Subject: Tender for sewer camera crawlers

Dear design office,

Our purchasing group buys by open tender for a number of municipal sewer utilities. We need a tethered, remotely driven camera crawler robot for surveying large sewers, about 200 a year. Each figure below will be checked at acceptance. Our own fitters will look after the machines, so wearing parts must be in sizes that any supplier can quote for. The camera end and the wheels must come off with hand tools and no soldering.

The pipes are round, 500 to 800 mm in bore. From the van, the operator must be able to bring the lens within 20 mm of the pipe's axis in any of them. He must see all round a joint within 10 seconds, turn as often as he likes, and look at least 120 degrees to either side of straight ahead. We want at least 1,000 lm of light.

The crawler must pull 120 N of tether drag at 25 m/min, steer, and pass over debris 70 mm high without grounding its body. It goes down through a 600 mm clear opening, and two people carry it, so 30 kg is the limit. If it sticks, we haul it out by the tether with up to 1.5 kN.

It must work with our present reels. They supply 48 V DC at up to 220 W, an RS-485 bus and one video pair, through a six-pin M16 connector.

It works in sewage and grit at -10 to 50 °C. Protection is to be IP68, at 3 m depth. If the camera can be raised, it must not drop onto a fitter's hands, even when a drive has failed.

We assume you have the usual machine shop, sheet metal and electronics assembly, with outside suppliers for castings, mouldings, gears, heat treatment and coatings.

Regards,
Purchasing, sewer equipment

**Design reasoning**

**Where the pipe puts the lens**

The pipe sets most of the layout. I choose foam-filled tyres of 230 x 76 mm, which can't go flat, on a track of 280 mm. In a round pipe such a tyre rests on its outer shoulder, about 164 mm from the centre line and 4.5 mm above its lowest point. The pipe's axis then lies 4.5 + √(250² − 164²) = 193 mm above the tyres' lowest point in a 500 mm pipe, and 369 mm in an 800 mm pipe. To sit right on the axis in both, the lens has to travel 176 mm. I want that in full, and keep the brief's 20 mm for silt under the wheels.

The deck is 156 mm up, so a vertical mast would have 37 mm to fold into and would need at least five stages. A single swinging arm would tip the camera as it rose. I use a parallelogram, which keeps the head level. Links of 280 mm swinging from 8 to 58 degrees give 280 x (sin 58° − sin 8°) = 198 mm, with the lens from 177 to 376 mm. Links of 200 mm would give only 142 mm.

**Driving and turning**

Pulling 120 N takes 60 x 0.115 = 6.9 N m a side. Turning on the spot is harder. With 25 kg, a friction of 0.6 and a wheelbase of 312 mm, the scrub is 0.6 x 245 x 0.156 = 23 N m. Over the track that is 82 N, or 9.4 N m, a side.

Each side gets a 48 V, 80 W planetary gearmotor of 8 N m at 66 rpm. Through bevels of 18 and 27 teeth it gives 12 N m before losses, and I count on 11. The wheels turn at 44 rpm, which is 32 m/min. The motors are 145 mm long and the room inside is 108 mm wide, so they lie lengthwise, side by side.

A motor at each wheel would lose its torque whenever that wheel lifted. I gear the three axles of a side together, so the wheel that grips can have it all. One idler between neighbouring axles would need a pitch diameter of 108 mm, and the body is 73 mm high. Three of 36 mm fit, and the odd number keeps the wheels turning the same way. At a peak of 16 N m the teeth carry 16 / 0.024 = 667 N. On 8 mm of module 1.5 that is about 160 MPa in bending, so I take case-hardened 16MnCr5. Each idler runs on a 6000 bearing.

The body clears 83 mm. Small driven wheels on the middle axles hang 56 mm up, so a ridge beside the body meets them first.

The tyre's middle is 140 mm from the centre line. For a hard landing I put three times the weight, 740 N, on one wheel. With the short bearing carriers that suit the middle axles, the two bearings would stand 12 mm apart, and the outer one would see 740 x 80 / 12 = 4.9 kN. A 6002 is rated at 2.85 kN static. The front and rear carriers therefore reach out inside the wheel extenders. Their bearings stand 32 mm apart and the outer one sees 1.85 kN.

**Raising the head**

I put the mass on the links at about 4.5 kg, to be weighed. Folded, that is 4.5 x 9.81 x 0.28 x cos 8° = 12 N m. A screw on the deck pulls a rod, and two push bars turn that pull into lift on the front links. The lever is 45 mm when folded, so the rod pulls about 270 N. It grows to 98 mm at the top. Lifting by pulling also means that the weight never tries to buckle the rod.

The screw is 10 mm with a 2 mm lead. Its lead angle of 4 degrees is below the friction angle of greased bronze on steel, about 6 degrees, so it holds without a brake. It needs roughly 0.3 N m, or 0.4 N m at the motor, which is rated at 1 N m. Screw and nut run in a sealed cylinder, and only a hard-chromed 16 mm rod meets the sewage.

Two hand screws in the front links can be turned in under the carrier. They stop the fold at about 21 degrees, even without the drive.

**Turning the camera**

Endless rotation needs a slip ring. Power, bus and video make exactly six ways. The rotation motor gives 0.4 x 31/21 = 0.59 N m at 65 degrees a second. A 2 kg head 15 mm off its axis would need 0.29 N m, and the seal takes some of the rest.

Tilt covers 135 degrees each way, so plain wires can twist through it and no second slip ring is needed. Its 0.18 N m motor gives 0.40 N m through 20 and 44 teeth, at 46 degrees a second. I expect seal drag to be most of the load.

**Keeping the sewage out**

Body and head are two rooms of dry nitrogen at 0.5 bar. That equals 5 m of water, or 3.5 m once it has cooled from 20 to -10 °C, so at 3 m any leak runs outward. On the lid it makes 0.395 x 0.108 x 50,000 = 2.1 kN, or 133 N on each of sixteen M3 screws. Each axle has two seals back to back, one against the water and one holding the gas, behind a stepped skirt on the hub.

**Making 200 a year**

At this number I mill the housings from 6061. Nearly every face carries a seat, a groove or a thread, so a casting would still go through the same set-ups. Milling asks for rounded pocket corners and seats that can be reached from few sides. The axle and idler bores of each side are cut in one set-up, which keeps the gear centres true. Rims and hubs are turned. Front links and anchor are cut from 316 plate by laser. The axles and the head's spindle are 420, hardened and ground where bearings and seals run. Bearings, seals, O-rings, large tyres, gearmotors and the zoom camera are bought in standard sizes.

**Cables, assembly and service**

The lift lead leaves an angled M12 plug on the rear cap and runs inside the channel of the rear link to a gland in the carrier. That leaves little loose cable to snag. Gears and axles go in first, then the motors on their bracket, the board, and the lid with the lift's drive and base on it. Links, carrier, head and wheels follow. For service, lid and lift come off as one module. The head unscrews at its collar and unplugs under the carrier's lid. A large wheel comes off after its hub cap and one M8 screw.

**Check against the brief**

- Lens on the axis, 500 to 800 mm: met, 177 to 376 mm against 193 to 369. The 500 mm pipe needs about 11 degrees of lift, so both hand screws must be backed out before the crawler goes down.
- All round in 10 s: met, 2 s to look sideways and 5.5 s to go round, endlessly. Side view: met, 135 degrees.
- Light: to be tested. I expect about 1,250 lm.
- 120 N at 25 m/min: met by the motors, 2 x 11 / 0.115 = 191 N at 32 m/min, or 30 on the tyres' shoulders. Grip on slime is to be tested: on the flat it takes a friction of 120 / 245 = 0.49. If there is less, the crawler needs ballast.
- Steering: met without tether drag, with 6.3 of 11 N m a side. On the flat a side's tyres slip at 0.6 x 245 / 2 = 74 N, short of the 82 N above, but tyres that spin scrub less sideways, and the turn then takes only 74 x 0.156 / √(0.14² + 0.156²) = 55 N. At full drag it is missed: the outer side needs 60 + 55 = 115 N, which no gearing mends. The crawler must first back up to slacken the tether; I would ask the buyer whether that will do, and the turn is to be tested.
- Debris of 70 mm: met, 83 mm under the body. The middle wheels' treads run at 118/230, about half, of the large tyres' speed, so they scrub when both touch.
- 600 mm opening: met only on end. Folded, the crawler is about 740 mm long, so it must hang nose down from the tether, where it fits a circle of about 400 mm. The two lowering eyes, which keep it level, need a larger opening. How it then gets onto its wheels without landing on the camera is to be worked out.
- 30 kg: met, about 25 kg by my sum of the parts.
- 1.5 kN on the tether: met by calculation for a pull along the pipe. The pull is low on the rear cap and puts about 0.9 kN on each lower M4 screw, or 104 MPa, where even soft 316 screws yield at 210. A pull straight up would bend the anchor at 1,500 x 27 / (20 x 5² / 6) = 486 MPa, so it needs thicker plate or a roller in the manhole.
- Reel supply: met at rated load, 2 x 1.7 A for the wheels and 0.9 A for the rest, about 4.3 A of 4.6 A. Both wheel motors at their 2.5 A peak would exceed it, so the controller holds the two together to 3.4 A. The six-pin M16 socket takes power, bus and video; its pin order is to be asked of the buyer.
- IP68 at 3 m, and -10 to 50 °C: to be tested.
- Hands under the camera: missed in part. When the motor fails, the lead screw holds. If the nut or a push bar breaks, the hand screws should keep the carrier's beam about 97 mm above the deck, but how they take such a fall is to be tested. ISO 13854 asks 100 mm for a hand, and the carrier's front block comes within 60 mm of the deck's edge, so they must stop it higher. Backed out, they catch nothing, so a second, unloaded nut must follow the first inside the hollow rod, as the cylinder has no length to spare. The play between them is to be worked out, and so is a longer screw, as the present one ends just past the first nut's thread when folded. Either push bar must be shown to hold alone. The links can still pinch under power, and guards would shut the fitter off from the hand screws. The lift must therefore run only while its button is held, which isn't in the model yet, and a label on each front link tells the fitter to switch off the reel before he reaches in.
- Wearing parts in standard sizes: missed in part. Bearings, seals, bushes and large tyres are standard, but the spur gears, the lift's nut and rod gland and the lamp's gasket are our own. Treads moulded onto the middle wheels would be too, so each of these wheels runs on three stock O-rings of 104.14 x 5.33 mm, stretched by 3% into turned grooves. Their hold under torque is to be tested. A stock nut is too wide for the cylinder, over which the rear link folds, so I would ask the buyer whether such parts cut to our drawing will do.
- Hand tools, no soldering: met.

The wheels have no brake. They hold by shorted windings, so the crawler can creep on a slope; how fast is to be measured. The lift's limit switches work on a modest magnetic field, which has to be measured beside the steel motor.

**Hands near the lift are not safe yet**

The model below still has a single nut. The second nut, the higher stop, the held button, the proof of the push bars, the anchor's strength against an upward pull, the way down onto the wheels and the buyer's answers hold up its release.

design.py (build123d, millimetres) builds the pieces and their assembly, and ends with product, the parts list, where each made piece names the folder of its shop programs. Its other words: bodies: what moves as one, the first standing still; joins: how the copies of a body hold; joints: a tree, each at 0 in the pose drawn; loops: pins that close a linkage; couples: gears, screws, belts and cables; rolls: how it runs on the floor; order: each copy with the way it comes from, and how far; show: about six seconds of the product at work; along: threaded on before the wire is fixed; yearly: how many are made in a year; spec: the ratings, loads, sizes and flows of such a product; drives: what moves each axis; tools: tool points with their payload; harnesses: wires and cables with their ends, holds and runs, cut to length; tolerances: datums, sizes and fits that matter, by piece. Part 1 of 4:

FILE: design.py
"""Pipe inspection crawler: six geared axles in a sealed body, a screw-driven parallelogram lift, a rotating and tilting camera head."""
import math

from build123d import *


X, Y, Z = Vector(1, 0, 0), Vector(0, 1, 0), Vector(0, 0, 1)
SIDES = (1, -1)  # left, right
PITCH = {2: 0.4, 2.5: 0.45, 3: 0.5, 4: 0.7, 5: 0.8, 6: 1, 8: 1.25, 10: 1.5}
CLEARANCE = {2: 2.4, 2.5: 2.9, 3: 3.4, 4: 4.5, 5: 5.5, 6: 6.6}
PRESS, BEARING_PRESS, PLAY, MILLED_PLAY = 0.03, 0.012, 0.04, 0.15  # on a shaft's diameter
LEAD_IN, SEAL_LEAD = 0.4, 1.2  # the second is the depth of a 30 degree mouth that an O-ring is pushed into
D_SHAFT, D_FLAT = 3, 0.5  # output of the head's gearmotors
GASKET = 0.4  # 0.5 sheet, squeezed


def circle_of(d, count, first=0):
    return [(d / 2 * math.cos(a), d / 2 * math.sin(a)) for a in (math.radians(first + 360 * k / count) for k in range(count))]


def swung(along, across, angle):
    """A point of a link that is raised by angle."""
    return Vector(along, 0, across).rotate(Axis.Y, -angle)


# Wheels; stations are measured outward from the centre plane
TYRE_D, TYRE_W, TRACK, AXLE_PITCH = 230, 76, 280, 156
TREAD_BLOCKS, TREAD_GROOVE, TREAD_DEPTH, TREAD_RINGS = 56, 2, 3, (-22, -7.5, 7.5, 22)
AXLE_Z = TYRE_D / 2
AXLES = (-AXLE_PITCH, 0, AXLE_PITCH)
RIM_D, RIM_SEAT_D, RIM_WELL_D, RIM_W, RIM_WEB, RIM_FLANGE = 112, 102, 95, 33, 5, 3  # seat of a 4 inch rim
BEAD_D, BEAD_W = 99.5, 61.5  # stretched onto the seat and squeezed between the flanges
SPOKES, SPOKE_W = 8, 4
RIM_BOLTS, RIM_DRAINS, RIM_PILOT_D = circle_of(70, 4, 45), circle_of(82, 4), 40
HUB_Y, MIDDLE_HUB_Y = 111, 91  # the axles' shoulders; the front and rear bearings reach into the extenders, close to the tyres
SKIRT_Y, SKIRT_BORE, NOSE_D, NOSE_L = 73, 41, 30, 11  # the skirt steps round the carrier's nose and shields the seals from dirt
AXLE_HEX, LONG_HEX, SHORT_HEX = 12, 19, 10
HUB_SEAT_D, HUB_SEAT_T = 24, 3  # a hardened washer spreads the wheel screw's load from the axle's shoulder
EXTENDER_L = TRACK / 2 - RIM_WEB - HUB_Y
CAP_D, CAP_THREAD, CAP_THREAD_L = 44, 30, 11
CAP_HOLES = circle_of(37, 2, 20)  # for a pin spanner
MIDDLE_D, MIDDLE_RIM_D, MIDDLE_W, MIDDLE_WEB, MIDDLE_FLANGE, MIDDLE_PILOT_D = 118, 113, 27, 5, 1, 36
TREAD_CORD, TREAD_SEAT_W = 5.33, 5.5  # stock O-rings, stretched into grooves of the middle wheels
TREAD_SEAT_D, TREAD_SEATS = MIDDLE_D - 2 * TREAD_CORD + 0.2, [MIDDLE_WEB - MIDDLE_W / 2 + 8.5 * k for k in (-1, 0, 1)]
MIDDLE_BOLTS = circle_of(47, 3, 36)

# Body, about the middle axle
BODY_REAR, BODY_FRONT, BODY_HALF, BODY_BOTTOM, BODY_TOP, DECK = -218, 197, 62, -32, 35, 41
WALL, REAR_WALL, FLOOR, SUMP, PAD, ROOM_R = 8, 12, -28, -29, -21, 9
ROOM_X, ROOM_HALF = (BODY_REAR + REAR_WALL, BODY_FRONT - WALL), BODY_HALF - WALL
SPIGOT_BOTTOM, CEILING, LID_SEAL_Z = 27, 37, 31
LID_SCREWS = [(-206 + 56 * k, s * (BODY_HALF - WALL / 2), DECK - 3.3) for k in range(8) for s in SIDES]
FRONT_PLATE_T = 4
FRONT_SCREWS = [(s * y, z) for y, z in ((55, -5), (46, -25)) for s in SIDES]
VALVE_AT = (181, 45, DECK)  # body and head are filled with dry nitrogen to 0.5 bar gauge
EYE_AT, EYE_D, EYE_R, EYE_T = (32, 65), 15, 13, 4  # over the centre of mass with the lift folded
EYE_SCREWS = [(EYE_AT[0] + x, z) for x, z in ((-7, 29), (7, 29), (-1, 19), (8, 17))]

# Rear cap, from its joint face
REAR_CAP_T, REAR_CAP_HALF, REAR_CAP_Z = 26, 36, (-24, 32)
LIFT_SOCKET_AT, LIFT_SOCKET_H, LIFT_PLUG_L = (-REAR_CAP_T / 2, 0, REAR_CAP_Z[1]), 13, 30
SOCKET_FLANGE, SOCKET_FLANGE_T, SOCKET_BORE, SOCKET_HOLES = 25, 3.5, 14.5, [(a * 9, b * 9) for a in SIDES for b in SIDES]  # square flange of an M12 socket
SOCKET_SCREWS = [(LIFT_SOCKET_AT[0] + x, y) for x, y in SOCKET_HOLES]
PORT_HALF, PORT_Z = 18, (-12, 20)
REAR_CAP_SCREWS = [(s * 29, z) for z in (-14, 22) for s in SIDES]
ANCHOR_T, ANCHOR_SCREWS = 5, [(-REAR_CAP_T / 2, s * 12) for s in SIDES]

# Wheel drive
MODULE, AXLE_TEETH, IDLER_TEETH, GEAR_W, GEAR_Y = 1.5, 32, 24, 8, 45.4
IDLERS = [x + MODULE * ((AXLE_TEETH + IDLER_TEETH) / 2 + k * IDLER_TEETH) for x in AXLES[:2] for k in range(3)]
AXLE_D, KEY_W, KEY_L, LONG_KEY_L, KEY_FLOOR, KEYWAY_TOP = 15, 5, 10, 22, 4.5, 9.8  # DIN 6885
GEAR_HUB_Y, BEARING_Y, BEARING_D, BEARING_W = GEAR_Y - 1, 55.5, 32, 9  # the inner of two 6002 bearings
OUTER_BEARING, SEAL_BACKS, SEAL_D, SEAL_W = -23.5, -8, 25, 6  # from the axle's shoulder; two seals back to back with grease between: one holds the water out, the other the gas in
SPIGOT_D, CARRIER_FLANGE, CARRIER_BOLTS = 38, 5.5, circle_of(51, 4, 45)
IDLER_PIN_D, IDLER_SEAT_D, IDLER_GLAND_D, IDLER_BORE = 10, 12, 16, 26  # 6000 bearings
BEVEL_MODULE, BEVEL_TEETH, BEVEL_FACE, BEVEL_SEAT, BEVEL_PIN = 2, (18, 27), 11, 9.5, 40  # from the cones' apex
PINION_BEARING = (17, 26, 5)  # a 6803 on the pinion's hub keeps the tooth load off the gearhead
MOTOR_Y, MOTOR_X, MOTOR_L, MOTOR_BOLTS = 21.5, -110, 145, circle_of(35, 4, 45)
MOTOR_SHAFT, PINION_PIN_D = 12, 4
BRACKET_T, BRACKET_FOOT, BRACKET_TOP, BRACKET_CLIP_X, BRACKET_CLIP_Y = 14.5, 4, 25, -4, 23
PINION_PIN_X = AXLES[0] + BEVEL_PIN - MOTOR_X
BRACKET_SCREWS, BRACKET_BOLT = [(x, 0) for x in (-52, -34)], (-8, 0, 18)  # the bolt holds the upright down against the tooth forces
BOARD_X, BOARD_L, BOARD_W, BOARD_T = 118, 124, 76, 1.6
BOARD_SCREWS = [(x, s * 31) for x in (-52, 48) for s in SIDES]

# Lift
LIFT_ANGLE, LIFT_RANGE, LINK_L = 54, (8, 58), 280
FRONT_PIVOT, PIVOT_SPAN = Vector(-100, 0, 170), Vector(-82, 0, 4)
REAR_PIVOT, TOP_PIVOT = FRONT_PIVOT + PIVOT_SPAN, FRONT_PIVOT + swung(LINK_L, 0, LIFT_ANGLE)
LINK_Y, LINK_T, LINK_R = 42, 8, 12.5
REAR_LINK_HALF, REAR_LINK_R, CHANNEL_HALF, CHANNEL_FLOOR, REAR_LINK_STEP = 20, 12, 15.5, 7, 114
LEAD_CLIPS, LEAD_WINDOW, CLIP_REACH, CLIP_T, LEAD_D = (101, 153, 205), 55, 8.5, 0.8, 6.1
PIN_D, PIN_SHOULDER, BUSH_D, BUSH_OVER, BUSH_FLANGE, BUSH_L = 8, 9.8, 10, 0.04, 1, 9.5  # the pin's head meets the bush, never the link
PIN_PILOT, PIN_RELIEF, PIN_DEPTH = 4, 5.5, 12.5  # the journal goes on into its seat, so the thread takes no shear
BASE_X, BASE_FLOOR, BASE_HALF = (-96, 72), 5, LINK_Y - BUSH_FLANGE - 0.1
BASE_BOTTOM = AXLE_Z + DECK - FRONT_PIVOT.Z
BASE_SCREWS, BASE_FLOOR_END = [(x, s * 10) for x in (-52, -13) for s in SIDES], -6
CHEEK_BOLTS, CHEEK_FLUTE = [(37, s * 36.5) for s in SIDES], 14
STOP_AT, STOP_CLEAR, STOP_OUT = (199, 10), 7, 12  # turns
STOP_TIP, STOP_THREAD = -23, -14  # the thread ends short of the carrier's side
PELLET_AT = (1.7, 0, -11.5)  # a nylon plug brakes the thread while the screw is backed out
LABEL_AT, LABEL_L, LABEL_W, LABEL_T = (138, 5), 80, 25, 0.5  # warning on each front link's outer face
ROD_AT, PUSH_L, PUSH_Y, PUSH_T, KNUCKLE_R = (83, 18), 152, 30, 6, 7.5
ROD_D, ROD_SEAT_D, ROD_BUSH_D = 10, 8, 11
PLATE_FROM, PLATE_L, PLATE_W, PLATE_T, PLATE_SLOPE = 35, 100, 74, 2, 3
PLATE_SCREWS = (57, 129)
SCREW_Z, SCREW_D, SCREW_LEAD = FRONT_PIVOT.Z, 10, 2
ROD_PIVOT = FRONT_PIVOT + swung(*ROD_AT, LIFT_ANGLE)
PUSH_ANGLE = math.degrees(math.asin((SCREW_Z - ROD_PIVOT.Z) / PUSH_L))
SLIDER_PIVOT = ROD_PIVOT + swung(PUSH_L, 0, PUSH_ANGLE)

# Lift drive: a sealed cylinder on the deck, from the thrust bearing's shoulder on the screw's axis
HOUSING_X, HOUSING_ENDS, HOUSING_HALF, HOUSING_R, HOUSING_BORE = -83, (-18, 128), 14.5, SCREW_Z - AXLE_Z - DECK, 22
HOUSING_FOOT, FOOT_HALF, FOOT_TOP = (-22.5, 106), 27.5, -2
LID_SLOT, LID_SLOT_HALF, GEAR_ROOM, GEAR_ROOM_HALF = (-16.5, 99), 18.5, (-16, -2.5), 12.5
HOUSING_SCREWS = [(x, s * 21.5) for x in (-9, 25, 59, 93) for s in SIDES]
THRUST_D, THRUST_W, THRUST_COLLAR, SCREW_THREAD = 8, 11, 12.5, (16, 104)  # 30/8 double-row angular contact bearing
LOCK_NUT_H, LOCK_PITCH, LOCK_RELIEF, LOCK_RELIEF_D = 4, 0.75, (-0.7, 0.8), 6.9  # M8 x 0.75
LIFT_MODULE, LIFT_TEETH, LIFT_GEAR_X, LIFT_GEAR_W, LIFT_GEAR_L, LIFT_SHAFT = 0.8, (35, 27), -4.5, 6, 11, 6  # teeth on the motor and on the screw
LIFT_MOTOR_Z, SET_SCREW_AT = -LIFT_MODULE * sum(LIFT_TEETH) / 2, (LIFT_GEAR_W + LIFT_GEAR_L) / 2
LIFT_MOTOR_X, LIFT_MOTOR_L, LIFT_MOTOR_BOLTS, LIFT_FLANGE_T, LIFT_FLANGE_EAR = 3, 88, circle_of(17, 3, 90), 7, 6
LIFT_FLANGE_SCREWS = [(s * 14.5, -LIFT_MOTOR_Z - HOUSING_R - LIFT_FLANGE_EAR, LIFT_FLANGE_T / 2) for s in SIDES]
NUT_D, NUT_L, NUT_THREAD_L, NUT_NOSE, NUT_ROOM = 18, 24, 16, 3.5, (14.5, 111.5)  # the ends of its room are the lift's hard stops
PUSH_ROD_D, PUSH_ROD_THREAD, PUSH_ROD_BORE, PUSH_ROD_EYE = 16, 14, 92, 125  # from the nut's rear face
ROD_TRACK, ROD_TRACK_R, ROD_HEEL_R, ROD_EYE_R = (NUT_L + 2, PUSH_ROD_EYE - 5.7), (PUSH_ROD_D - PLAY) / 2, 6.8, 7.5  # thread and eye pass through the rod's O-ring without touching it
ROD_LEAD_SLOPE, ROD_BLEND = math.tan(math.radians(18)), 2  # both ends of the seal's track have a lead-in to ISO 3601-2
ROD_LAND = [z + s * (ROD_TRACK_R - r) / ROD_LEAD_SLOPE for z, s, r in zip(ROD_TRACK, SIDES, (ROD_HEEL_R, ROD_EYE_R))]
ROD_GLAND_THREAD, ROD_GLAND_END, GLAND_SEAL_X, ROD_SEAL_X, WIPER_W = 24, 133.5, 114.5, 124, 3
SWITCH_D, SWITCH_L, SWITCH_Y, SWITCH_CLIP_REACH = 4, 15, 9.5, 5.5  # the limit switches lie along the field of the nut's magnet, and slide 4 each way in their clips to be set
SWITCH_TIPS = ((13, -1), (94, 1))  # x and the way that each points; a switch closes with the magnet 5 short of its tip, and the field rises on to the hard stop
SWITCH_WAY_X, SWITCH_WAY_Y, SWITCH_WAY_Z = (7, LID_SLOT[1]), (6, LID_SLOT_HALF), 3 - HOUSING_R
SWITCH_CLIPS = [(x - s * SWITCH_L / 2, SWITCH_Y, SWITCH_WAY_Z) for x, s in SWITCH_TIPS]

# Head carrier, from its front face on the head's axis
CARRIER_PIVOT = Vector(-72.5, 0, 31.5)
HEAD_ROOT = TOP_PIVOT - CARRIER_PIVOT
CARRIER_L, CARRIER_HALF, CARRIER_TOP, BEAM_BOTTOM, BLOCK_L, BLOCK_BOTTOM = 175, 35, 48, 15, 40, -23
GLAND_WALL, BAY_X, BAY_HALF, BAY_FLOOR = -109, (-97, -16), 22, 17.5
HATCH_X, HATCH_HALF, HATCH_T = (-105, -6), 33, 4
HATCH_SCREWS = [(x, s * 28.5) for x in (-98, -66) for s in SIDES]
HATCH_BOLTS = [(-20, s * 28.5, CARRIER_TOP - 20.2) for s in SIDES]  # from below, as the lamp covers them
COLLAR_D, COLLAR_L, COLLAR_THREAD, COLLAR_PITCH, COLLAR_PILOT_D, NECK_D, NECK_END = 68, 18, 36, 1.5, 38, 34, 54
ROLL_MODULE, ROLL_TEETH, ROLL_GEAR_X, ROLL_BEARING_X, SPINDLE_END = 1, (21, 31), -23, (-16, 2), -26
ROLL_MOTOR_Z, ROLL_MOTOR_X, ROLL_MOTOR_L, ROLL_MOTOR_BOLTS = ROLL_MODULE * sum(ROLL_TEETH) / 2, -29, 50, circle_of(11, 2)
HOLDER_T, HOLDER_FOOT, HOLDER_SCREWS = 2.5, 6, [(5.5, s * 17.5) for s in SIDES]
HEAD_VALVE_AT, GAS_WAY_X = (-40, CARRIER_HALF, 30), -4  # carrier, lamp, fork and ball are one room of dry nitrogen

# Fork and camera, about the tilt axis
TILT_X, TILT_ANGLE, TILT_RANGE = 145, -54, 135
FORK_REAR, FORK_HALF, FORK_TOP, FORK_FLAT = NECK_END - TILT_X, 40, 43, 17
TAPER_X, THROAT_X, THROAT_HALF, GAP_HALF, NOSE_X, TIP_X, TIP_HALF, TIP_TOP = -59, -40, 27, 25, 22, 39, 16, 30
CHEEK_FLOOR, CHEEK_R, COVER_Z, TILT_BEARING_Z, TILT_SEAL_Z = 35, 12, 40, 30, 25.8
TILT_END_PLAY, TRUNNION_LEAD, TRUNNION_BORE, TRUNNION_BELL = 0.3, 1.3, 5.5, 2.5
TILT_MODULE, TILT_TEETH, TILT_GEAR_W, TILT_GEAR_Z = 0.5, (20, 44), 4, 35.5
TILT_IDLERS = [-k * TILT_MODULE * TILT_TEETH[1] for k in (1, 2)]
TILT_MOTOR_X, TILT_MOTOR_L, TILT_PLATE_T = TILT_IDLERS[1] - TILT_MODULE * sum(TILT_TEETH) / 2, 44, 2
TILT_MOTOR_BOLTS, TILT_PLATE_SCREWS = circle_of(9.2, 2), circle_of(17.6, 2, 90)
LUG_R, LUG_HALF, LUG_TOP, TILT_STOP_X, TILT_STOP_HALF = 11.7, 4.4, CHEEK_FLOOR + 1.5, (-15, -9.8), 3  # meet just past the range
WIRE_CLIP_X, BALL_CLIP_AT, WIRE_CLIP_REACH, CAMERA_LEAD_D = -45, Vector(-10, 25.5, -10), 4.5, 2.2  # the lead twists freely between the two clips
COVER_SCREWS = [(x, s * 14.5, FORK_TOP - 0.7) for x in (-70, 10) for s in SIDES]  # sunk, so that they notch the cover's edge
FLANGE_D, FLANGE_T, FLANGE_BOLTS, BARREL_D, BARREL_L, PLUG_L = 74, 4, circle_of(65, 4, 45), 56, 42, 6
HEAD_POST_CIRCLE, HEAD_POST_D, HEAD_POST_H = 46, 5, 1  # the posts hold the head board's copper clear of the spindle
HEAD_BOARD_D, HEAD_BOARD_SCREWS = 53, circle_of(HEAD_POST_CIRCLE, 3, 90)
BALL_R, BALL_HALF, BALL_JOINT, BALL_FACE = 45, 24.5, 19, 25
FACE_T = BALL_FACE - BALL_JOINT
WINDOW_D, WINDOW_SEAT_D, BEZEL_W, BEZEL_T, LED_WINDOW_D = 35, 40.6, 44, 2, 12
BEZEL_SCREWS, CORNER_SCREWS = ([(a * x, b * y) for a in SIDES for b in SIDES] for x, y in ((16.5, 19.5), (27, 20.5)))
FACE_SCREWS = BEZEL_SCREWS + CORNER_SCREWS
CAMERA_LEDS = [(a * 29, b * 9) for a in SIDES for b in SIDES]
CAMERA_SCREWS, CAMERA_ROOM, CHANNEL_ROOM, TRUNNION_SEAT_D = circle_of(50, 2), (35, 15.5), (12, 19.5), 8

# Lamp, from its housing's front face
LAMP_AT, LAMP_L, LAMP_W, LAMP_H, LAMP_FRONT_T = Vector(-3, 0, 72), 58, 88, 36, 7
LAMP_LENSES, LAMP_LENS_D = circle_of(54, 2), 21
LAMP_SCREWS = [(x, s * 14.5) for x, _ in LAMP_LENSES for s in SIDES]
LAMP_FOOT_L, LAMP_FOOT_HALF, LAMP_BACK_EDGE, LAMP_FRONT_EDGE = 52, 24, 2, 1
LAMP_WELL_HALF, HEAT_PAD_T = 19, 0.8  # 1 mm pads, squeezed between the board and the shelves behind its LEDs
LAMP_ROOM, LAMP_ROOM_L, LAMP_PORT, LAMP_FOOT_SCREW, LAMP_BOARD_SCREWS = (76, 23), 40, -32, 11, circle_of(24, 2)


# Features that many pieces share; each works on the part that is being built

def both(half):
    return (-half, half)


def grown(span, by):
    return (span[0] - by, span[1] + by)


def block(us, vs, ws, r=0, plane=Plane.XY, mode=Mode.ADD):
    """A rectangle with corner radius r, extruded between two heights of a plane."""
    with BuildSketch(plane.offset(ws[0])) as outline:
        with Locations((sum(us) / 2, sum(vs) / 2)):
            RectangleRounded(us[1] - us[0], abs(vs[1] - vs[0]), r) if r else Rectangle(us[1] - us[0], abs(vs[1] - vs[0]))
    extrude(outline.sketch, ws[1] - ws[0], dir=plane.z_dir, mode=mode)


def pocket(us, vs, ws, r=0, plane=Plane.XY):
    block(us, vs, ws, r, plane, Mode.SUBTRACT)


def figure(corners, plane=Plane.XY):
    """An outline of corners (u, v) or (u, v, radius)."""
    with BuildSketch(plane, mode=Mode.PRIVATE) as outline:
        Polygon(*[c[:2] for c in corners], align=None)
        for u, v, r in (c for c in corners if len(c) == 3):
            fillet(outline.vertices().sort_by_distance((u, v, 0))[0], r)
    return outline.sketch


def prism(corners, ws, plane=Plane.XY, mode=Mode.ADD):
    extrude(figure(corners, plane.offset(ws[0])), ws[1] - ws[0], dir=plane.z_dir, mode=mode)


def turned(profile, plane=Plane.XZ, mode=Mode.ADD):
    """A half section of corners (radius, z), revolved."""
    with BuildSketch(plane) as section:
        Polygon(*profile, align=None)
    revolve(section.sketch, Axis(plane.origin, plane.y_dir), mode=mode)


def steps(start, *lengths, lead=LEAD_IN):
    """Corners of a stepped diameter: from start, (diameter, up to z) in turn, with both ends chamfered (negative for a bore).
    A third size is the length of a 20 degree taper that leads a seal or a press fit onto that step."""
    corners, z = [], start
    for d, to, *taper in lengths:
        begin = [(d / 2 - taper[0] * math.tan(math.radians(20)), z), (d / 2, z + taper[0])] if taper else [(d / 2, z)]
        corners, z = corners + begin + [(d / 2, to)], to
    (a, _), (b, _) = corners[0], corners[-1]
    return [(a - lead, start), (a, start + abs(lead)), *corners[1:-1], (b, z - abs(lead)), (b - lead, z)] if lead else corners


def shaft(start, *lengths, lead=LEAD_IN):
    turned([(0, start), *steps(start, *lengths, lead=lead), (0, lengths[-1][1])])


def bore(start, *lengths, lead=LEAD_IN):
    turned([(0, start), *steps(start, *lengths, lead=-lead), (0, lengths[-1][1])], mode=Mode.SUBTRACT)


def boss(spots, way, d, height, mode=Mode.ADD):
    with BuildSketch(*[Plane(origin=spot, z_dir=way) for spot in spots]) as circles:
        Circle(d / 2)
    extrude(circles.sketch, height, dir=way, mode=mode)


def drilled(spots, way, d, depth):
    boss(spots, way, d, depth, Mode.SUBTRACT)


def tapped(spots, way, m, depth):
    """Blind threads, with the core hole two pitches deeper."""
    drilled(spots, way, m, depth)
    drilled(spots, way, m - PITCH[m], depth + 2 * PITCH[m])


def countersunk(spots, way, m, depth):
    """Clearance holes for ISO 10642 heads."""
    head, hole = 1.12 * m, CLEARANCE[m] / 2
    for spot in spots:
        across = Plane(origin=spot, z_dir=way).x_dir
        turned([(0, 0), (head, 0), (hole, head - hole), (hole, depth), (0, depth)], Plane(spot, across, across.cross(way)), Mode.SUBTRACT)


def mouths(spots, way, d, depth=SEAL_LEAD):
    """Lead-ins of bores that a seal or a pilot is pushed into."""
    for spot in spots:
        across = Plane(origin=spot, z_dir=way).x_dir
        turned([(0, 0), (d / 2 + depth * math.tan(math.radians(30)), 0), (d / 2, depth), (0, depth)], Plane(spot, across, across.cross(way)), Mode.SUBTRACT)


def seal_groove(us, vs, r, width, ws, plane=Plane.XY):
    """A groove along a rounded rectangle."""
    with BuildSketch(plane.offset(ws[0])) as band:
        with Locations((sum(us) / 2, sum(vs) / 2)):
            RectangleRounded(us[1] - us[0] + width, vs[1] - vs[0] + width, r + width / 2)
            RectangleRounded(us[1] - us[0] - width, vs[1] - vs[0] - width, r - width / 2, mode=Mode.SUBTRACT)
    extrude(band.sketch, ws[1] - ws[0], dir=plane.z_dir, mode=Mode.SUBTRACT)


def slot(length, width, ws, at=(0, 0), plane=Plane.XY, mode=Mode.ADD):
    with BuildSketch(plane.offset(ws[0])) as outline:
        with Locations(at):
            SlotOverall(length, width)
    extrude(outline.sketch, ws[1] - ws[0], dir=plane.z_dir, mode=mode)


def hexagon(flats, zs, mode=Mode.ADD):
    prism(circle_of(flats / math.cos(math.pi / 6), 6), zs, mode=mode)


def d_bore(length, d=D_SHAFT):
    """For a gearmotor's shaft, with its flat toward +x."""
    with BuildSketch() as hole:
        Circle((d + PLAY) / 2)
        split(bisect_by=Plane.YZ.offset((d + PLAY) / 2 - D_FLAT), keep=Keep.BOTTOM)
    extrude(hole.sketch, length, dir=Z, mode=Mode.SUBTRACT)


def flank(module, count, backlash):
    """An involute flank of 20 degrees from root to tip, as (radius, half the tooth's angle)."""
    pitch, pressure = module * count / 2, math.radians(20)
    base, root, tip = pitch * math.cos(pressure), pitch - 1.25 * module, pitch + module
    involute = lambda a: math.tan(a) - a
    half = lambda r: (math.pi * module / 2 - backlash) / (2 * pitch) + involute(pressure) - involute(math.acos(min(base / r, 1)))
    low = max(base, root)
    return [(r, half(r)) for r in [root] * (root < base) + [low + (tip - low) * k for k in (0, 0.15, 0.4, 0.7, 1)]]


def spur_teeth(module, count, zs):
    """A toothed disc with one tooth on +x."""
    side, step = flank(module, count, module / 20), 2 * math.pi / count
    (root, wide), (tip, land) = side[0], side[-1]
    polar = lambda r, a: (r * math.cos(a), r * math.sin(a))
    with BuildLine(mode=Mode.PRIVATE) as tooth:
        for hand in SIDES:
            points = [polar(r, hand * half) for r, half in side]
            Spline(points[-5:])
            if len(points) > 5:
                Line(points[:2])
        ThreePointArc(polar(tip, -land), polar(tip, 0), polar(tip, land))
        ThreePointArc(polar(root, wide), polar(root, step / 2), polar(root, step - wide))
    outline = Wire([edge.rotate(Axis.Z, 360 * k / count) for k in range(count) for edge in tooth.edges()])
    extrude(Pos(0, 0, zs[0]) * Face(outline), zs[1] - zs[0], dir=Z)


def at_z(spots, z):
    return [(x, y, z) for x, y, *_ in spots]


def at_x(spots, x, rise=0):
    return [(x, y, z + rise) for y, z in spots]


# Body and its covers

LID_SEAL = (grown(ROOM_X, -0.75), both(ROOM_HALF - 0.75), ROOM_R - 0.75)
REAR_CAP_SEAL = (both(PORT_HALF + 4), grown(PORT_Z, 4), 10)


def make_body():
    with BuildPart() as body:
        block((BODY_REAR, BODY_FRONT), both(BODY_HALF), (BODY_BOTTOM, BODY_TOP))
        pocket(ROOM_X, both(ROOM_HALF), (PAD, BODY_TOP), ROOM_R)
        pocket((MOTOR_X - 1, ROOM_X[1]), both(ROOM_HALF), (FLOOR, PAD), ROOM_R)
        rim = body.faces().sort_by(Axis.Z)[-1]
        chamfer(rim.inner_wires()[0].edges(), SEAL_LEAD * math.tan(math.radians(30)), SEAL_LEAD, reference=rim)
        posts = [(BOARD_X + x, y, PAD) for x, y in BOARD_SCREWS]
        boss(posts, -Z, 7, PAD - FLOOR)
        tapped(posts, -Z, 3, 6)
        tapped([(MOTOR_X + x, y, PAD) for x, y in BRACKET_SCREWS], -Z, 4, 7.2)
        tapped([(MOTOR_X + BRACKET_BOLT[0], 0, PAD)], -Z, 5, 7.3)
        for s in SIDES:
            pocket((ROOM_X[0], MOTOR_X - BRACKET_T), (s * 26, s * ROOM_HALF), (SUMP, PAD), ROOM_R)  # sump of the bevel wheel
            axles = [(x, s * BODY_HALF, 0) for x in AXLES]
            drilled(axles, -s * Y, 28, WALL)
            drilled(axles, -s * Y, SPIGOT_D, BODY_HALF - BEARING_Y + 0.2)
            mouths(axles, -s * Y, SPIGOT_D)
            tapped([(x, s * BODY_HALF, z) for x, z in EYE_SCREWS], -s * Y, 3, 5.3)
            tapped([(x + u, s * BODY_HALF, v) for x in AXLES for u, v in CARRIER_BOLTS], -s * Y, 3, 5.3)  # blind, as they lie outside the O-ring
            drilled([(x, s * BODY_HALF, 0) for x in IDLERS], -s * Y, IDLER_SEAT_D, WALL)
            drilled([(x, s * BODY_HALF, 0) for x in IDLERS], -s * Y, IDLER_GLAND_D, 1.15)  # for the O-ring under the pin's head
        tapped(at_z(LID_SCREWS, BODY_TOP), -Z, 3, 6.5)
        tapped(at_x(FRONT_SCREWS, BODY_FRONT), -X, 3, 4.8)
        pocket(both(PORT_HALF), PORT_Z, (BODY_REAR, ROOM_X[0]), 6, Plane.YZ)
        tapped(at_x(REAR_CAP_SCREWS, BODY_REAR), X, 4, 8.2)
    return body.part


def make_lid():
    with BuildPart() as lid:
        block((BODY_REAR, BODY_FRONT), both(BODY_HALF), (BODY_TOP, DECK))
        block(grown(ROOM_X, -0.2), both(ROOM_HALF - 0.1), (SPIGOT_BOTTOM, BODY_TOP), ROOM_R - 0.1)
        seal_groove(*LID_SEAL, 1.6, (LID_SEAL_Z - 1.35, LID_SEAL_Z + 1.35))
        (rear, front), side = grown(ROOM_X, -5), ROOM_HALF - 5
        x, y = FRONT_PIVOT.X + CHEEK_BOLTS[0][0], CHEEK_BOLTS[0][1] - 5
        pad = [(x + 6, side, 7), (x + 6, y, 4), (x - 6, y, 4), (x - 6, side, 7)]
        prism([(rear, -side, 7), *[(u, -v, r) for u, v, r in pad[::-1]], (front, -side, 7), (front, side - 12, 7), (front - 12, side - 12, 4), (front - 12, side, 7), *pad, (rear, side, 7)],
              (SPIGOT_BOTTOM, CEILING), mode=Mode.SUBTRACT)
        block(grown((FRONT_PIVOT.X + BASE_SCREWS[0][0], FRONT_PIVOT.X + BASE_SCREWS[-1][0]), 8), both(17), (SPIGOT_BOTTOM, CEILING), 7)  # spine under the lift
        tapped([(FRONT_PIVOT.X + x, y, DECK) for x, y in BASE_SCREWS], -Z, 6, 8.6)
        tapped([(FRONT_PIVOT.X + x, y, DECK) for x, y in CHEEK_BOLTS], -Z, 4, 8.2)
        drilled(at_z(LID_SCREWS, DECK), -Z, CLEARANCE[3], DECK - BODY_TOP)
        drilled(LID_SCREWS, Z, 6, 4)
        pocket([HOUSING_X + x for x in LID_SLOT], both(LID_SLOT_HALF), (CEILING, DECK), 6.5)  # the lift motor hangs through it, under its housing
        drilled([(HOUSING_X + x, y, DECK) for x, y in HOUSING_SCREWS], -Z, CLEARANCE[3], DECK - CEILING)
        for s in SIDES:  # clear of the lowering eyes
            pocket(grown(2 * EYE_AT[:1], EYE_R + 8), (s * (BODY_HALF - 0.4), s * (BODY_HALF + 15)), (BODY_TOP, DECK), 7)
        drilled([VALVE_AT], -Z, 6, DECK - SPIGOT_BOTTOM)
    return lid.part


def make_front_plate():
    with BuildPart() as plate:
        block(both(BODY_HALF), (BODY_BOTTOM, DECK), (0, FRONT_PLATE_T), 1.5)
        countersunk(at_z(FRONT_SCREWS, FRONT_PLATE_T), -Z, 3, FRONT_PLATE_T)
    return plate.part


def make_rear_cap():
    with BuildPart() as cap:
        block(both(REAR_CAP_HALF), REAR_CAP_Z, (-REAR_CAP_T, 0), 6, Plane.YZ)
        pocket(both(PORT_HALF), (PORT_Z[0] + 3, PORT_Z[1]), (6 - REAR_CAP_T, 0), 6, Plane.YZ)
        seal_groove(*REAR_CAP_SEAL, 2.7, (-1.5, 0), Plane.YZ)
        drilled(at_x(REAR_CAP_SCREWS, 0), -X, CLEARANCE[4], REAR_CAP_T)
        drilled(at_x(REAR_CAP_SCREWS, -5), -X, 8, REAR_CAP_T)
        drilled([(-REAR_CAP_T, 0, 4)], X, 16, 6)  # M16 x 1.5 of the tether socket
        drilled([LIFT_SOCKET_AT], -Z, SOCKET_BORE, REAR_CAP_Z[1] - PORT_Z[1])
        tapped(at_z(SOCKET_SCREWS, REAR_CAP_Z[1]), -Z, 3, 5.3)  # they clock the lift lead's socket
        tapped(at_z(ANCHOR_SCREWS, REAR_CAP_Z[0]), Z, 6, 8.6)
    return cap.part


def make_tether_anchor():
    with BuildPart() as anchor:
        prism([(-2, -24, 4), (-2, 24, 4), (-60, 24, 20), (-84, 9, 8), (-84, -9, 8), (-60, -24, 20)], (0, ANCHOR_T))
        drilled(at_z(ANCHOR_SCREWS, 0), Z, CLEARANCE[6], ANCHOR_T)
        drilled([(-45, 0, 0)], Z, 28, ANCHOR_T)  # lets silt fall through
        drilled([(-72, 0, 0)], Z, 10, ANCHOR_T)  # eye for the tether's shackle
    return anchor.part


def make_lowering_eye():
    """One on each side of the body takes a hook of the lowering bridle."""
    x, z = EYE_AT
    with BuildPart() as eye:
        prism([(x - EYE_R, z), (x - EYE_R, 26.5, 3), (x - 3, 12, 3), (x + EYE_R, 12, 3), (x + EYE_R, z)], (0, EYE_T))
        boss([(x, z, 0)], Z, 2 * EYE_R, EYE_T)
        drilled([(x, z, 0)], Z, EYE_D, EYE_T)
        drilled(at_z(EYE_SCREWS, 0), Z, CLEARANCE[3], EYE_T)
    return eye.part


# Wheel drive

def bearing_carrier(hub_y):
    """From the flange's joint face; the seals stop on the lip at its nose."""
    hub = hub_y - BODY_HALF
    inner, shoulder, nose = BEARING_Y - BODY_HALF + 0.2, hub + OUTER_BEARING + BEARING_W, hub - 1
    with BuildPart() as carrier:
        shaft(inner, (SPIGOT_D - PLAY, -4), (SPIGOT_D - 2.3, -2), (SPIGOT_D - PLAY, 0), (60, CARRIER_FLANGE), (SKIRT_BORE - 1, nose - NOSE_L), (NOSE_D, nose))
        bore(inner, (BEARING_D, shoulder), (SEAL_D, hub + SEAL_BACKS + SEAL_W), (SEAL_D - 4, nose), lead=0.3)
        mouths([(0, 0, shoulder)], Z, SEAL_D, 0.8)
        drilled(at_z(CARRIER_BOLTS, 0), Z, CLEARANCE[3], CARRIER_FLANGE)
    return carrier.part


def make_bearing_carrier():
    return bearing_carrier(HUB_Y)


def make_middle_bearing_carrier():
    return bearing_carrier(MIDDLE_HUB_Y)


def axle(clip_y, key_l, hub_y, hex_l):
    """From the centre plane: circlip groove, key seat, collar between the bearings, hexagon and thread for the wheel."""
    end = hub_y + hex_l
    with BuildPart() as stub:
        shaft(clip_y - 2.6, (AXLE_D, clip_y - 1.1), (14.3, clip_y), (AXLE_D, BEARING_Y + BEARING_W), (18, hub_y + OUTER_BEARING), (AXLE_D, hub_y), lead=0.3)
        hexagon(AXLE_HEX - 2 * PLAY, (hub_y, end))
        slot(key_l, KEY_W, (KEY_FLOOR, AXLE_D), (BEARING_Y - 0.3 - key_l / 2, 0), Plane((0, 0, 0), Z, X), Mode.SUBTRACT)
        tapped([(0, 0, end)], -Z, 8, 16)
    return stub.part


def make_rear_axle():
    return axle(MOTOR_Y + BEVEL_SEAT, LONG_KEY_L, HUB_Y, LONG_HEX)


def make_middle_axle():
    return axle(GEAR_HUB_Y, KEY_L, MIDDLE_HUB_Y, SHORT_HEX)


def make_front_axle():
    return axle(GEAR_HUB_Y, KEY_L, HUB_Y, LONG_HEX)


def make_axle_gear():
    hub = (GEAR_HUB_Y - GEAR_Y, BEARING_Y - GEAR_Y)
    with BuildPart() as gear:
        spur_teeth(MODULE, AXLE_TEETH, (0, GEAR_W))
        shaft(hub[0], (24, hub[1] - 0.6), (20, hub[1]), lead=0)
        bore(hub[0], (AXLE_D + 0.02, hub[1]), lead=0.3)
        pocket((0, KEYWAY_TOP), both(KEY_W / 2), hub)  # without the 0.2 corner radius of DIN 6885
    return gear.part


def make_idler_gear():
    with BuildPart() as gear:
        spur_teeth(MODULE, IDLER_TEETH, (0, GEAR_W))
        bore(0, (IDLER_BORE - BEARING_PRESS, GEAR_W))
    return gear.part


def make_idler_pin():
    """From under its head."""
    clip = GEAR_Y - 0.1 - BODY_HALF
    with BuildPart() as pin:
        shaft(clip - 2.3, (IDLER_PIN_D, clip - 1.1), (9.6, clip), (IDLER_PIN_D, clip + GEAR_W + 0.1), (IDLER_SEAT_D + PRESS, 0, 0.6), (19, 1.5))
    return pin.part


def make_motor_bracket():
    """From the motors' face, midway between their axes."""
    motors = [(0, s * MOTOR_Y, 0) for s in SIDES]
    with BuildPart() as bracket:
        block((-BRACKET_T, 0), both(41), (PAD, BRACKET_TOP))
        prism([(0, -9), (0, 9), (-59, 9, 6), (-59, -9, 6)], (PAD, PAD + BRACKET_FOOT))  # between the pinions
        fillet([e for e in bracket.edges().filter_by(Axis.Z) if abs(e.center().X + BRACKET_T) < 0.1 and abs(e.center().Y) < 24], 6.5)
        drilled(motors, -X, 28, 2.5)  # spigot of a 42 mm gearhead
        drilled(motors, -X, PINION_BEARING[1], BRACKET_T)
        drilled([(PINION_PIN_X, s * MOTOR_Y, BRACKET_TOP) for s in SIDES], -Z, PINION_PIN_D + 1, BRACKET_TOP - PAD)  # way for the pinion's pin and its punch
        drilled([(0, s * MOTOR_Y + y, z) for s in SIDES for y, z in MOTOR_BOLTS], -X, CLEARANCE[4], BRACKET_T)
        drilled(at_z(BRACKET_SCREWS, PAD), Z, CLEARANCE[4], BRACKET_FOOT)
        drilled([BRACKET_BOLT], -Z, CLEARANCE[5], BRACKET_BOLT[2] - PAD)
        drilled([BRACKET_BOLT], Z, 9.5, BRACKET_TOP - BRACKET_BOLT[2])
        tapped([(BRACKET_CLIP_X, s * (BRACKET_CLIP_Y + CLIP_REACH), BRACKET_TOP) for s in SIDES], -Z, 3, 5.2)
    return bracket.part


# Wheels

def make_hub_seat():
    with BuildPart() as washer:
        shaft(0, (HUB_SEAT_D - 0.2, HUB_SEAT_T))
        hexagon(AXLE_HEX, (0, HUB_SEAT_T), Mode.SUBTRACT)
    return washer.part


def make_wheel_extender():
    """From the axle's shoulder."""
    skirt, end = SKIRT_Y - HUB_Y, EXTENDER_L + 2 * RIM_WEB - 0.5
    with BuildPart() as extender:
        turned([(0, skirt), (29, skirt), (30, skirt + 1), (30, EXTENDER_L - 23), (41, EXTENDER_L - 14), (41, EXTENDER_L), (0, EXTENDER_L)])
        shaft(0, (RIM_PILOT_D - PLAY, end))
        bore(skirt, (SKIRT_BORE, -NOSE_L), (NOSE_D + 1, 0), (HUB_SEAT_D, HUB_SEAT_T), (AXLE_HEX, LONG_HEX + 0.5), (CAP_THREAD - 1.5, end - CAP_THREAD_L), (CAP_THREAD, end))
        hexagon(AXLE_HEX, (0, LONG_HEX + 0.5), Mode.SUBTRACT)
        tapped(at_z(RIM_BOLTS, EXTENDER_L), -Z, 6, 11.6)
    return extender.part


def rim_dish():
    turned([(RIM_PILOT_D / 2, 0), (RIM_SEAT_D / 2 - 1, 0), (RIM_SEAT_D / 2, 1), (RIM_SEAT_D / 2, RIM_W - RIM_FLANGE), (RIM_D / 2, RIM_W - RIM_FLANGE), (RIM_D / 2, RIM_W - 0.5),
            (RIM_D / 2 - 0.5, RIM_W), (RIM_WELL_D / 2, RIM_W), (RIM_WELL_D / 2, RIM_WEB), (RIM_PILOT_D / 2, RIM_WEB)])
    drilled(at_z(RIM_BOLTS, 0), Z, CLEARANCE[6], RIM_WEB)
    drilled(at_z(RIM_DRAINS, 0), Z, 5, RIM_WEB)


def make_inner_rim():
    with BuildPart() as rim:
        rim_dish()
    return rim.part


def make_outer_rim():
    hub, well = CAP_D / 2 + 1.5, RIM_WELL_D / 2
    with BuildPart() as rim:
        turned([(hub, RIM_WEB), (hub + 3, RIM_W - 14), (well, RIM_W), (well + 1, RIM_W), (well + 1, RIM_WEB)])
        with BuildSketch(Plane.XY.offset(RIM_WEB)) as bays:
            Circle(well)
            with PolarLocations(0, SPOKES // 2, 180 / SPOKES, 180):
                Rectangle(RIM_D, SPOKE_W, mode=Mode.SUBTRACT)
            fillet([v for v in bays.vertices() if math.hypot(v.X, v.Y) > hub], 4.5)
        extrude(amount=RIM_W, dir=Z, mode=Mode.SUBTRACT)
        rim_dish()
    return rim.part


def make_hub_cap():
    with BuildPart() as cap:
        shaft(-10, (CAP_THREAD, -3), (CAP_THREAD - 2.4, 1), lead=1)  # M30 x 1.5
        with BuildSketch(Plane.XZ):
            with BuildLine():
                Polyline((0, 5), (0, 0), (CAP_D / 2, 0), (CAP_D / 2, 2))
                TangentArc((0, 5), (CAP_D / 2, 2), tangent=(1, 0))
            make_face()
        revolve()
        drilled([(0, 0, -10)], Z, 22, 10)
        drilled(at_z(CAP_HOLES, 0), Z, 2.5, 5)
    return cap.part


def make_tyre():
    crown, half, seat, bead, lip, shoulder = TYRE_D / 2, TYRE_W / 2, BEAD_D / 2, BEAD_W / 2, RIM_D / 2 + 0.5, 24
    with BuildPart() as cross_groove:
        with BuildSketch(Plane.XZ):
            with BuildLine():
                low = crown - 4.5 - TREAD_DEPTH
                ThreePointArc((low, shoulder), (crown - TREAD_DEPTH, 0), (low, -shoulder))
                Polyline((low, shoulder), (93, half), (crown + 1, half), (crown + 1, -half), (93, -half), (low, -shoulder))
            make_face()
        extrude(amount=TREAD_GROOVE / 2, both=True)
    with BuildPart() as tyre:
        with BuildSketch(Plane.XZ):
            with BuildLine():
                Polyline((lip, -bead), (seat, -bead), (seat, bead), (lip, bead))
                for s in SIDES:
                    Polyline((lip, s * bead), (lip + 0.5, s * RIM_W), (lip + 4, s * RIM_W))
                    ThreePointArc((lip + 4, s * RIM_W), (80, s * half), (94, s * (half - 2)))
                    ThreePointArc((94, s * (half - 2)), (103, s * (half - 6.5)), (crown - 4.5, s * shoulder))
                ThreePointArc((crown - 4.5, shoulder), (crown, 0), (crown - 4.5, -shoulder))
            make_face()
            with Locations([(crown - 4.5 * (z / shoulder) ** 2, z) for z in TREAD_RINGS]):
                Rectangle(2 * TREAD_DEPTH - 1.5, TREAD_GROOVE, mode=Mode.SUBTRACT)
        revolve()
        with PolarLocations(0, TREAD_BLOCKS, 180 / TREAD_BLOCKS):
            add(cross_groove.part, mode=Mode.SUBTRACT)
    return tyre.part


def make_middle_hub():
    skirt = SKIRT_Y - MIDDLE_HUB_Y
    with BuildPart() as hub:
        shaft(skirt, (57, MIDDLE_FLANGE), (MIDDLE_PILOT_D - PLAY, MIDDLE_FLANGE + MIDDLE_WEB), (HUB_SEAT_D, SHORT_HEX + 0.5))
        bore(skirt, (SKIRT_BORE, -NOSE_L), (NOSE_D + 1, 0), (HUB_SEAT_D, HUB_SEAT_T), (AXLE_HEX - 1, SHORT_HEX + 0.5))
        hexagon(AXLE_HEX, (0, SHORT_HEX + 0.5), Mode.SUBTRACT)
        tapped(at_z(MIDDLE_BOLTS, MIDDLE_FLANGE), -Z, 4, 8.2)
    return hub.part


def make_middle_wheel():
    """From the web's inner face."""
    with BuildPart() as wheel:
        shaft(MIDDLE_WEB - MIDDLE_W, (MIDDLE_RIM_D, MIDDLE_WEB), lead=1)
        for z in TREAD_SEATS:
            low, high = z - TREAD_SEAT_W / 2, z + TREAD_SEAT_W / 2
            turned([(TREAD_SEAT_D / 2, low), (MIDDLE_D / 2, low), (MIDDLE_D / 2, high), (TREAD_SEAT_D / 2, high)], mode=Mode.SUBTRACT)
        bore(MIDDLE_WEB - MIDDLE_W, (TREAD_SEAT_D - 8, 0), (MIDDLE_PILOT_D, MIDDLE_WEB))
        mouths([(0, 0, 0)], Z, MIDDLE_PILOT_D, LEAD_IN)
        countersunk(at_z(MIDDLE_BOLTS, MIDDLE_WEB), -Z, 4, MIDDLE_WEB)
    return wheel.part


# Lift drive

HOUSING_SEAL = (grown(HOUSING_FOOT, -3), both(FOOT_HALF - 2.5), 9)


def make_lift_housing():
    """Screw, bearing, nut and rod go in from the front; the gear room opens into the dry body."""
    front, sole = HOUSING_ENDS[1], -HOUSING_R
    with BuildPart() as housing:
        foot = [(HOUSING_FOOT[0], FOOT_HALF, 9), (HOUSING_FOOT[1], FOOT_HALF, 6), (HOUSING_FOOT[1], HOUSING_HALF, 6.5), (front, HOUSING_HALF)]
        prism(foot + [(x, -y, *r) for x, y, *r in foot[::-1]], (sole, FOOT_TOP))
        block(HOUSING_ENDS, both(HOUSING_HALF), both(HOUSING_R))
        pocket(GEAR_ROOM, both(GEAR_ROOM_HALF), (sole, GEAR_ROOM_HALF - 0.3), 3.25)
        pocket((LIFT_MOTOR_X - LIFT_FLANGE_T, LID_SLOT[1]), both(7), (sole, sole + 0.6), 3.25)  # over the motor
        for d, to in ((ROD_GLAND_THREAD, front - 8.5), (ROD_GLAND_THREAD - 1, front - 10.5), (HOUSING_BORE, 0), (19, GEAR_ROOM[1] - 1)):  # M24 x 1 of the rod gland
            drilled([(front, 0, 0)], -X, d, front - to)
        mouths([(front - 10.5, 0, 0)], -X, HOUSING_BORE, 0.8)
        seal_groove(*HOUSING_SEAL, 2, (sole, sole + 1.15))
        tapped(at_z(HOUSING_SCREWS, sole) + [(LIFT_MOTOR_X - x, y, sole) for y, _, x in LIFT_FLANGE_SCREWS], Z, 3, 7)
        pocket(SWITCH_WAY_X, SWITCH_WAY_Y, (sole, SWITCH_WAY_Z), 3.25)
        tapped([(x, y + SWITCH_CLIP_REACH, z) for x, y, z in SWITCH_CLIPS], Z, 2, 4)
    return housing.part


def make_lift_motor_flange():
    """From the motor's face; its top lies against the housing, which sets the gears' distance."""
    _, ear, _ = LIFT_FLANGE_SCREWS[0]
    outline = [(18, ear + LIFT_FLANGE_EAR), (18, ear), (10.3, ear, 1.3), (10.3, -11, 6)]
    with BuildPart() as flange:
        prism(outline + [(-x, y, *r) for x, y, *r in outline[::-1]], (0, LIFT_FLANGE_T))
        drilled([(0, 0, 0)], Z, 12, LIFT_FLANGE_T)  # spigot of a 22 mm gearhead
        countersunk(at_z(LIFT_MOTOR_BOLTS, LIFT_FLANGE_T), -Z, 2, LIFT_FLANGE_T)
        drilled(LIFT_FLANGE_SCREWS, Y, CLEARANCE[3], LIFT_FLANGE_EAR)
    return flange.part


def lift_gear(teeth):
    with BuildPart() as gear:
        spur_teeth(LIFT_MODULE, teeth, (0, LIFT_GEAR_W))
        shaft(1, (14, LIFT_GEAR_L))
        d_bore(LIFT_GEAR_L, LIFT_SHAFT)
        drilled([(0, 0, SET_SCREW_AT)], X, 3, 7)
    return gear.part


def make_lift_motor_gear():
    return lift_gear(LIFT_TEETH[0])


def make_lift_screw_gear():
    return lift_gear(LIFT_TEETH[1])


def make_lead_screw():
    """A lock nut clamps the bearing against its collar, and takes the lift's weight."""
    tail = LIFT_GEAR_X - LIFT_GEAR_L
    with BuildPart() as screw:
        shaft(tail, (LIFT_SHAFT, LIFT_GEAR_X), (THRUST_D, LOCK_RELIEF[0], 0.6), (LOCK_RELIEF_D, LOCK_RELIEF[1]), (THRUST_D, THRUST_W), (12, THRUST_COLLAR), (7.4, SCREW_THREAD[0]))
        shaft(SCREW_THREAD[0], (SCREW_D, SCREW_THREAD[1]), lead=0)
        chamfer(screw.edges().sort_by(Axis.Z)[-1], 1.2)
        pocket((LIFT_SHAFT / 2 - D_FLAT, LIFT_SHAFT), both(LIFT_SHAFT), (tail, LIFT_GEAR_X))
    return screw.part

def make_thrust_spacer():
    """Clamps the bearing's outer ring from the rod gland, and guides the nut, which stops on its lip."""
    rear, front = NUT_ROOM
    with BuildPart() as spacer:
        shaft(THRUST_W, (HOUSING_BORE - 2 * PLAY, front), lead=0.3)
        bore(THRUST_W, (NUT_D + 0.5, THRUST_W + 0.8), (13, THRUST_COLLAR + 0.5), (SCREW_D + 0.5, rear), (NUT_D, front), lead=0.3)
    return spacer.part


def make_slider_nut():
    with BuildPart() as nut:
        shaft(0, (12.95, NUT_NOSE), (NUT_D - 2 * PLAY, NUT_L), lead=0.3)
        bore(0, (SCREW_D, NUT_THREAD_L), (PUSH_ROD_THREAD - 1, NUT_THREAD_L + 1.6), (PUSH_ROD_THREAD, NUT_L), lead=0)  # M14 x 1
        pocket((NUT_D / 2 - 0.4, NUT_D), both(NUT_D), (NUT_NOSE, NUT_L))  # lets the gas pass
    return nut.part


def make_push_rod():
    """From the nut's rear face; its pilot is tightened against the floor of the nut's socket."""
    rear, front = ROD_TRACK
    with BuildPart() as rod:
        revolve(figure([(0, rear), (ROD_HEEL_R, rear), *[(ROD_TRACK_R, z, ROD_BLEND) for z in ROD_LAND], (ROD_EYE_R, front), (0, front)], Plane.XZ))
        shaft(NUT_THREAD_L, (PUSH_ROD_THREAD - 1.3, NUT_THREAD_L + 3), (PUSH_ROD_THREAD, NUT_L, 1), (PUSH_ROD_THREAD - 1.3, ROD_LAND[0]), (2 * ROD_EYE_R, PUSH_ROD_EYE + 10), lead=0.3)
        drilled([(0, 0, 0)], Z, SCREW_D + 0.5, PUSH_ROD_BORE)
        drilled([(0, -PUSH_ROD_D / 2, PUSH_ROD_EYE)], Y, ROD_BUSH_D, PUSH_ROD_D)
    return rod.part


def make_rod_gland():
    """Guides and seals the push rod."""
    flange, pilot = HOUSING_ENDS[1] + 0.5, HOUSING_BORE - PLAY
    with BuildPart() as gland:
        shaft(NUT_ROOM[1], (pilot, GLAND_SEAL_X - 1), (HOUSING_BORE - 2.3, GLAND_SEAL_X + 1), (pilot, flange - 7.5), (ROD_GLAND_THREAD, flange - 1.5), (ROD_GLAND_THREAD - 1.4, flange), (27, ROD_GLAND_END), lead=0.3)
        bore(NUT_ROOM[1], (PUSH_ROD_D, ROD_SEAL_X - 1.3), (PUSH_ROD_D + 3.3, ROD_SEAL_X + 1.3), (PUSH_ROD_D, ROD_GLAND_END - WIPER_W), (22, ROD_GLAND_END), lead=0.3)
        for s in SIDES:
            pocket(both(14), (s * 12.5, s * 14), (flange, ROD_GLAND_END))  # flats for a 25 spanner
    return gland.part


# Lift linkage

def make_lift_base():
    """About the front pivot."""
    (rear, front), floor, inner = BASE_X, BASE_BOTTOM + BASE_FLOOR, REAR_LINK_HALF + BUSH_FLANGE + 0.1
    with BuildPart() as base:
        prism([(rear, BASE_BOTTOM), (front, BASE_BOTTOM), (front, 28, 14), (10, 28, 10), (-12, 17, 10), (rear, 17, 8)], both(BASE_HALF), Plane.XZ)
        bay = [(rear, inner), (rear + 30, inner, 2), (rear + 44, BASE_HALF - PIN_DEPTH, 9), (front, BASE_HALF - PIN_DEPTH)]
        prism(bay + [(x, -y, *r) for x, y, *r in bay[::-1]], (floor, 30), mode=Mode.SUBTRACT)
        pocket((BASE_FLOOR_END, front + 20), both(BASE_HALF - PIN_DEPTH), (BASE_BOTTOM, floor), 9)  # round the lift housing
        for x, y in CHEEK_BOLTS:
            pocket(grown((x, x), CHEEK_FLUTE / 2), (y - math.copysign(4, y), 2 * y), (floor, 30), CHEEK_FLUTE / 2 - 0.5)
        drilled(at_z(CHEEK_BOLTS, floor), -Z, CLEARANCE[4], BASE_FLOOR)
        for s in SIDES:
            drilled([(0, s * BASE_HALF, 0)], -s * Y, 6, PIN_DEPTH)
            drilled([(0, s * BASE_HALF, 0)], -s * Y, PIN_D, PIN_PILOT)
            drilled([(55, s * BASE_HALF, 11)], -s * Y, 5.5, PIN_DEPTH)
            drilled([PIVOT_SPAN + s * BASE_HALF * Y], -s * Y, BUSH_D, BASE_HALF - inner)
            drilled([PIVOT_SPAN + s * BASE_HALF * Y], -s * Y, 14, BASE_HALF - inner - 8)
        drilled(at_z(BASE_SCREWS, floor), -Z, CLEARANCE[6], BASE_FLOOR)
    return base.part


def make_front_link():
    with BuildPart() as link:
        prism([(0, -LINK_R), (LINK_L, -LINK_R), (LINK_L + 1.5, LINK_R - 0.1), (135, 27, 300), (45, 27, 60), (-4.2, LINK_R - 0.75)], (0, LINK_T))
        boss([(0, 0, 0), (LINK_L, 0, 0)], Z, 2 * LINK_R, LINK_T)
        drilled([(0, 0, 0), (LINK_L, 0, 0)], Z, BUSH_D, LINK_T)
        drilled([(*ROD_AT, 0)], Z, ROD_SEAT_D, LINK_T)
        drilled([(*STOP_AT, 0)], Z, 8, LINK_T)
        drilled([(156, -LINK_R, LINK_T / 2)], Y, 5, 6)
    return link.part


def make_rear_link():
    """A channel that hides the lift lead; x along it from the lower pivot."""
    r, throat = REAR_LINK_R, both(REAR_LINK_HALF - PIN_DEPTH)
    with BuildPart() as link:
        prism([(0, r), (LINK_L, r), (LINK_L, -r), (REAR_LINK_STEP, -r), (REAR_LINK_STEP, -3, 6.5), (20, -3, 10), (6, -10.39)], both(REAR_LINK_HALF), Plane.XZ)
        boss([(x, -REAR_LINK_HALF, 0) for x in (0, LINK_L)], Y, 2 * r, 2 * REAR_LINK_HALF)
        pocket((-r, LINK_L + r), throat, (-r, CHANNEL_FLOOR))
        pocket((r + 2, LINK_L - r - 2), both(CHANNEL_HALF), (-r, CHANNEL_FLOOR), 6.5)
        for ends in ((-2 * r, LEAD_WINDOW), (LINK_L - LEAD_WINDOW, LINK_L + 2 * r)):  # room for the lead to bend
            pocket(ends, throat, both(r), 6.5)
        drilled([(x, -REAR_LINK_HALF, 0) for x in (0, LINK_L)], Y, 6, 2 * REAR_LINK_HALF)
        for s in SIDES:
            drilled([(x, s * REAR_LINK_HALF, 0) for x in (0, LINK_L)], -s * Y, PIN_D, PIN_PILOT)
        drilled([(REAR_LINK_STEP - 3, -REAR_LINK_HALF, 2.5)], Y, 4, 2 * REAR_LINK_HALF)
        drilled([(x, CLIP_REACH, r) for x in LEAD_CLIPS], -Z, 3, r - CHANNEL_FLOOR)
    return link.part


def make_push_bar():
    """x along the cross plate's underside, from the pin in the front link."""
    end, r = swung(PUSH_L, 0, -PLATE_SLOPE), KNUCKLE_R
    with BuildPart() as bar:
        prism([(2, r - 0.3), (26, 0, 20), (end.X - 12, 0), (end.X, end.Z + r), (end.X, end.Z - r), (26, -13, 30), (-1.5, 0.2 - r)], (0, PUSH_T))
        boss([(0, 0, 0), (end.X, end.Z, 0)], Z, 2 * r, PUSH_T)
        drilled([(0, 0, 0)], Z, ROD_BUSH_D, PUSH_T)
        drilled([(end.X, end.Z, 0)], Z, ROD_SEAT_D, PUSH_T)
        tapped([(x, 0, PUSH_T / 2) for x in PLATE_SCREWS], -Y, 3, 7)
    return bar.part


def make_push_bar_pin():
    """From the front link's inner face, into which it is pressed."""
    with BuildPart() as pin:
        shaft(-LINK_T, (ROD_SEAT_D + PRESS, 0), (13, LINK_Y - PUSH_Y - PUSH_T - 0.3), (ROD_D - PLAY, LINK_Y - PUSH_Y + 0.5))
    return pin.part


PLATE_HOLES = [(x - PLATE_FROM, s * (PUSH_Y + PUSH_T / 2), PLATE_T) for x in PLATE_SCREWS for s in SIDES]


def make_cross_plate():
    with BuildPart() as plate:
        block((0, PLATE_L), both(PLATE_W / 2), (0, PLATE_T), 3)
        drilled(PLATE_HOLES, -Z, CLEARANCE[3], PLATE_T)
        for s in SIDES:  # the rear link's walls fold into these
            slot(76, 7, (0, PLATE_T), (0, s * (REAR_LINK_HALF + CHANNEL_HALF) / 2), mode=Mode.SUBTRACT)
    return plate.part


def make_cross_rod():
    """Through the push rod's eye; shut in between the push bars by its shoulders."""
    with BuildPart() as rod:
        shaft(-PUSH_Y - PUSH_T, (ROD_SEAT_D - PLAY, 0.1 - PUSH_Y), (ROD_D - PLAY, PUSH_Y - 0.1), (ROD_SEAT_D - PLAY, PUSH_Y + PUSH_T))
    return rod.part


def pivot_pin(head_d):
    """From the face of the piece that it is screwed into."""
    shaft(-PIN_DEPTH, (6, -PIN_RELIEF), (4.6, -PIN_PILOT), (PIN_D - PLAY, PIN_SHOULDER), (head_d, PIN_SHOULDER + 5), lead=0.7)
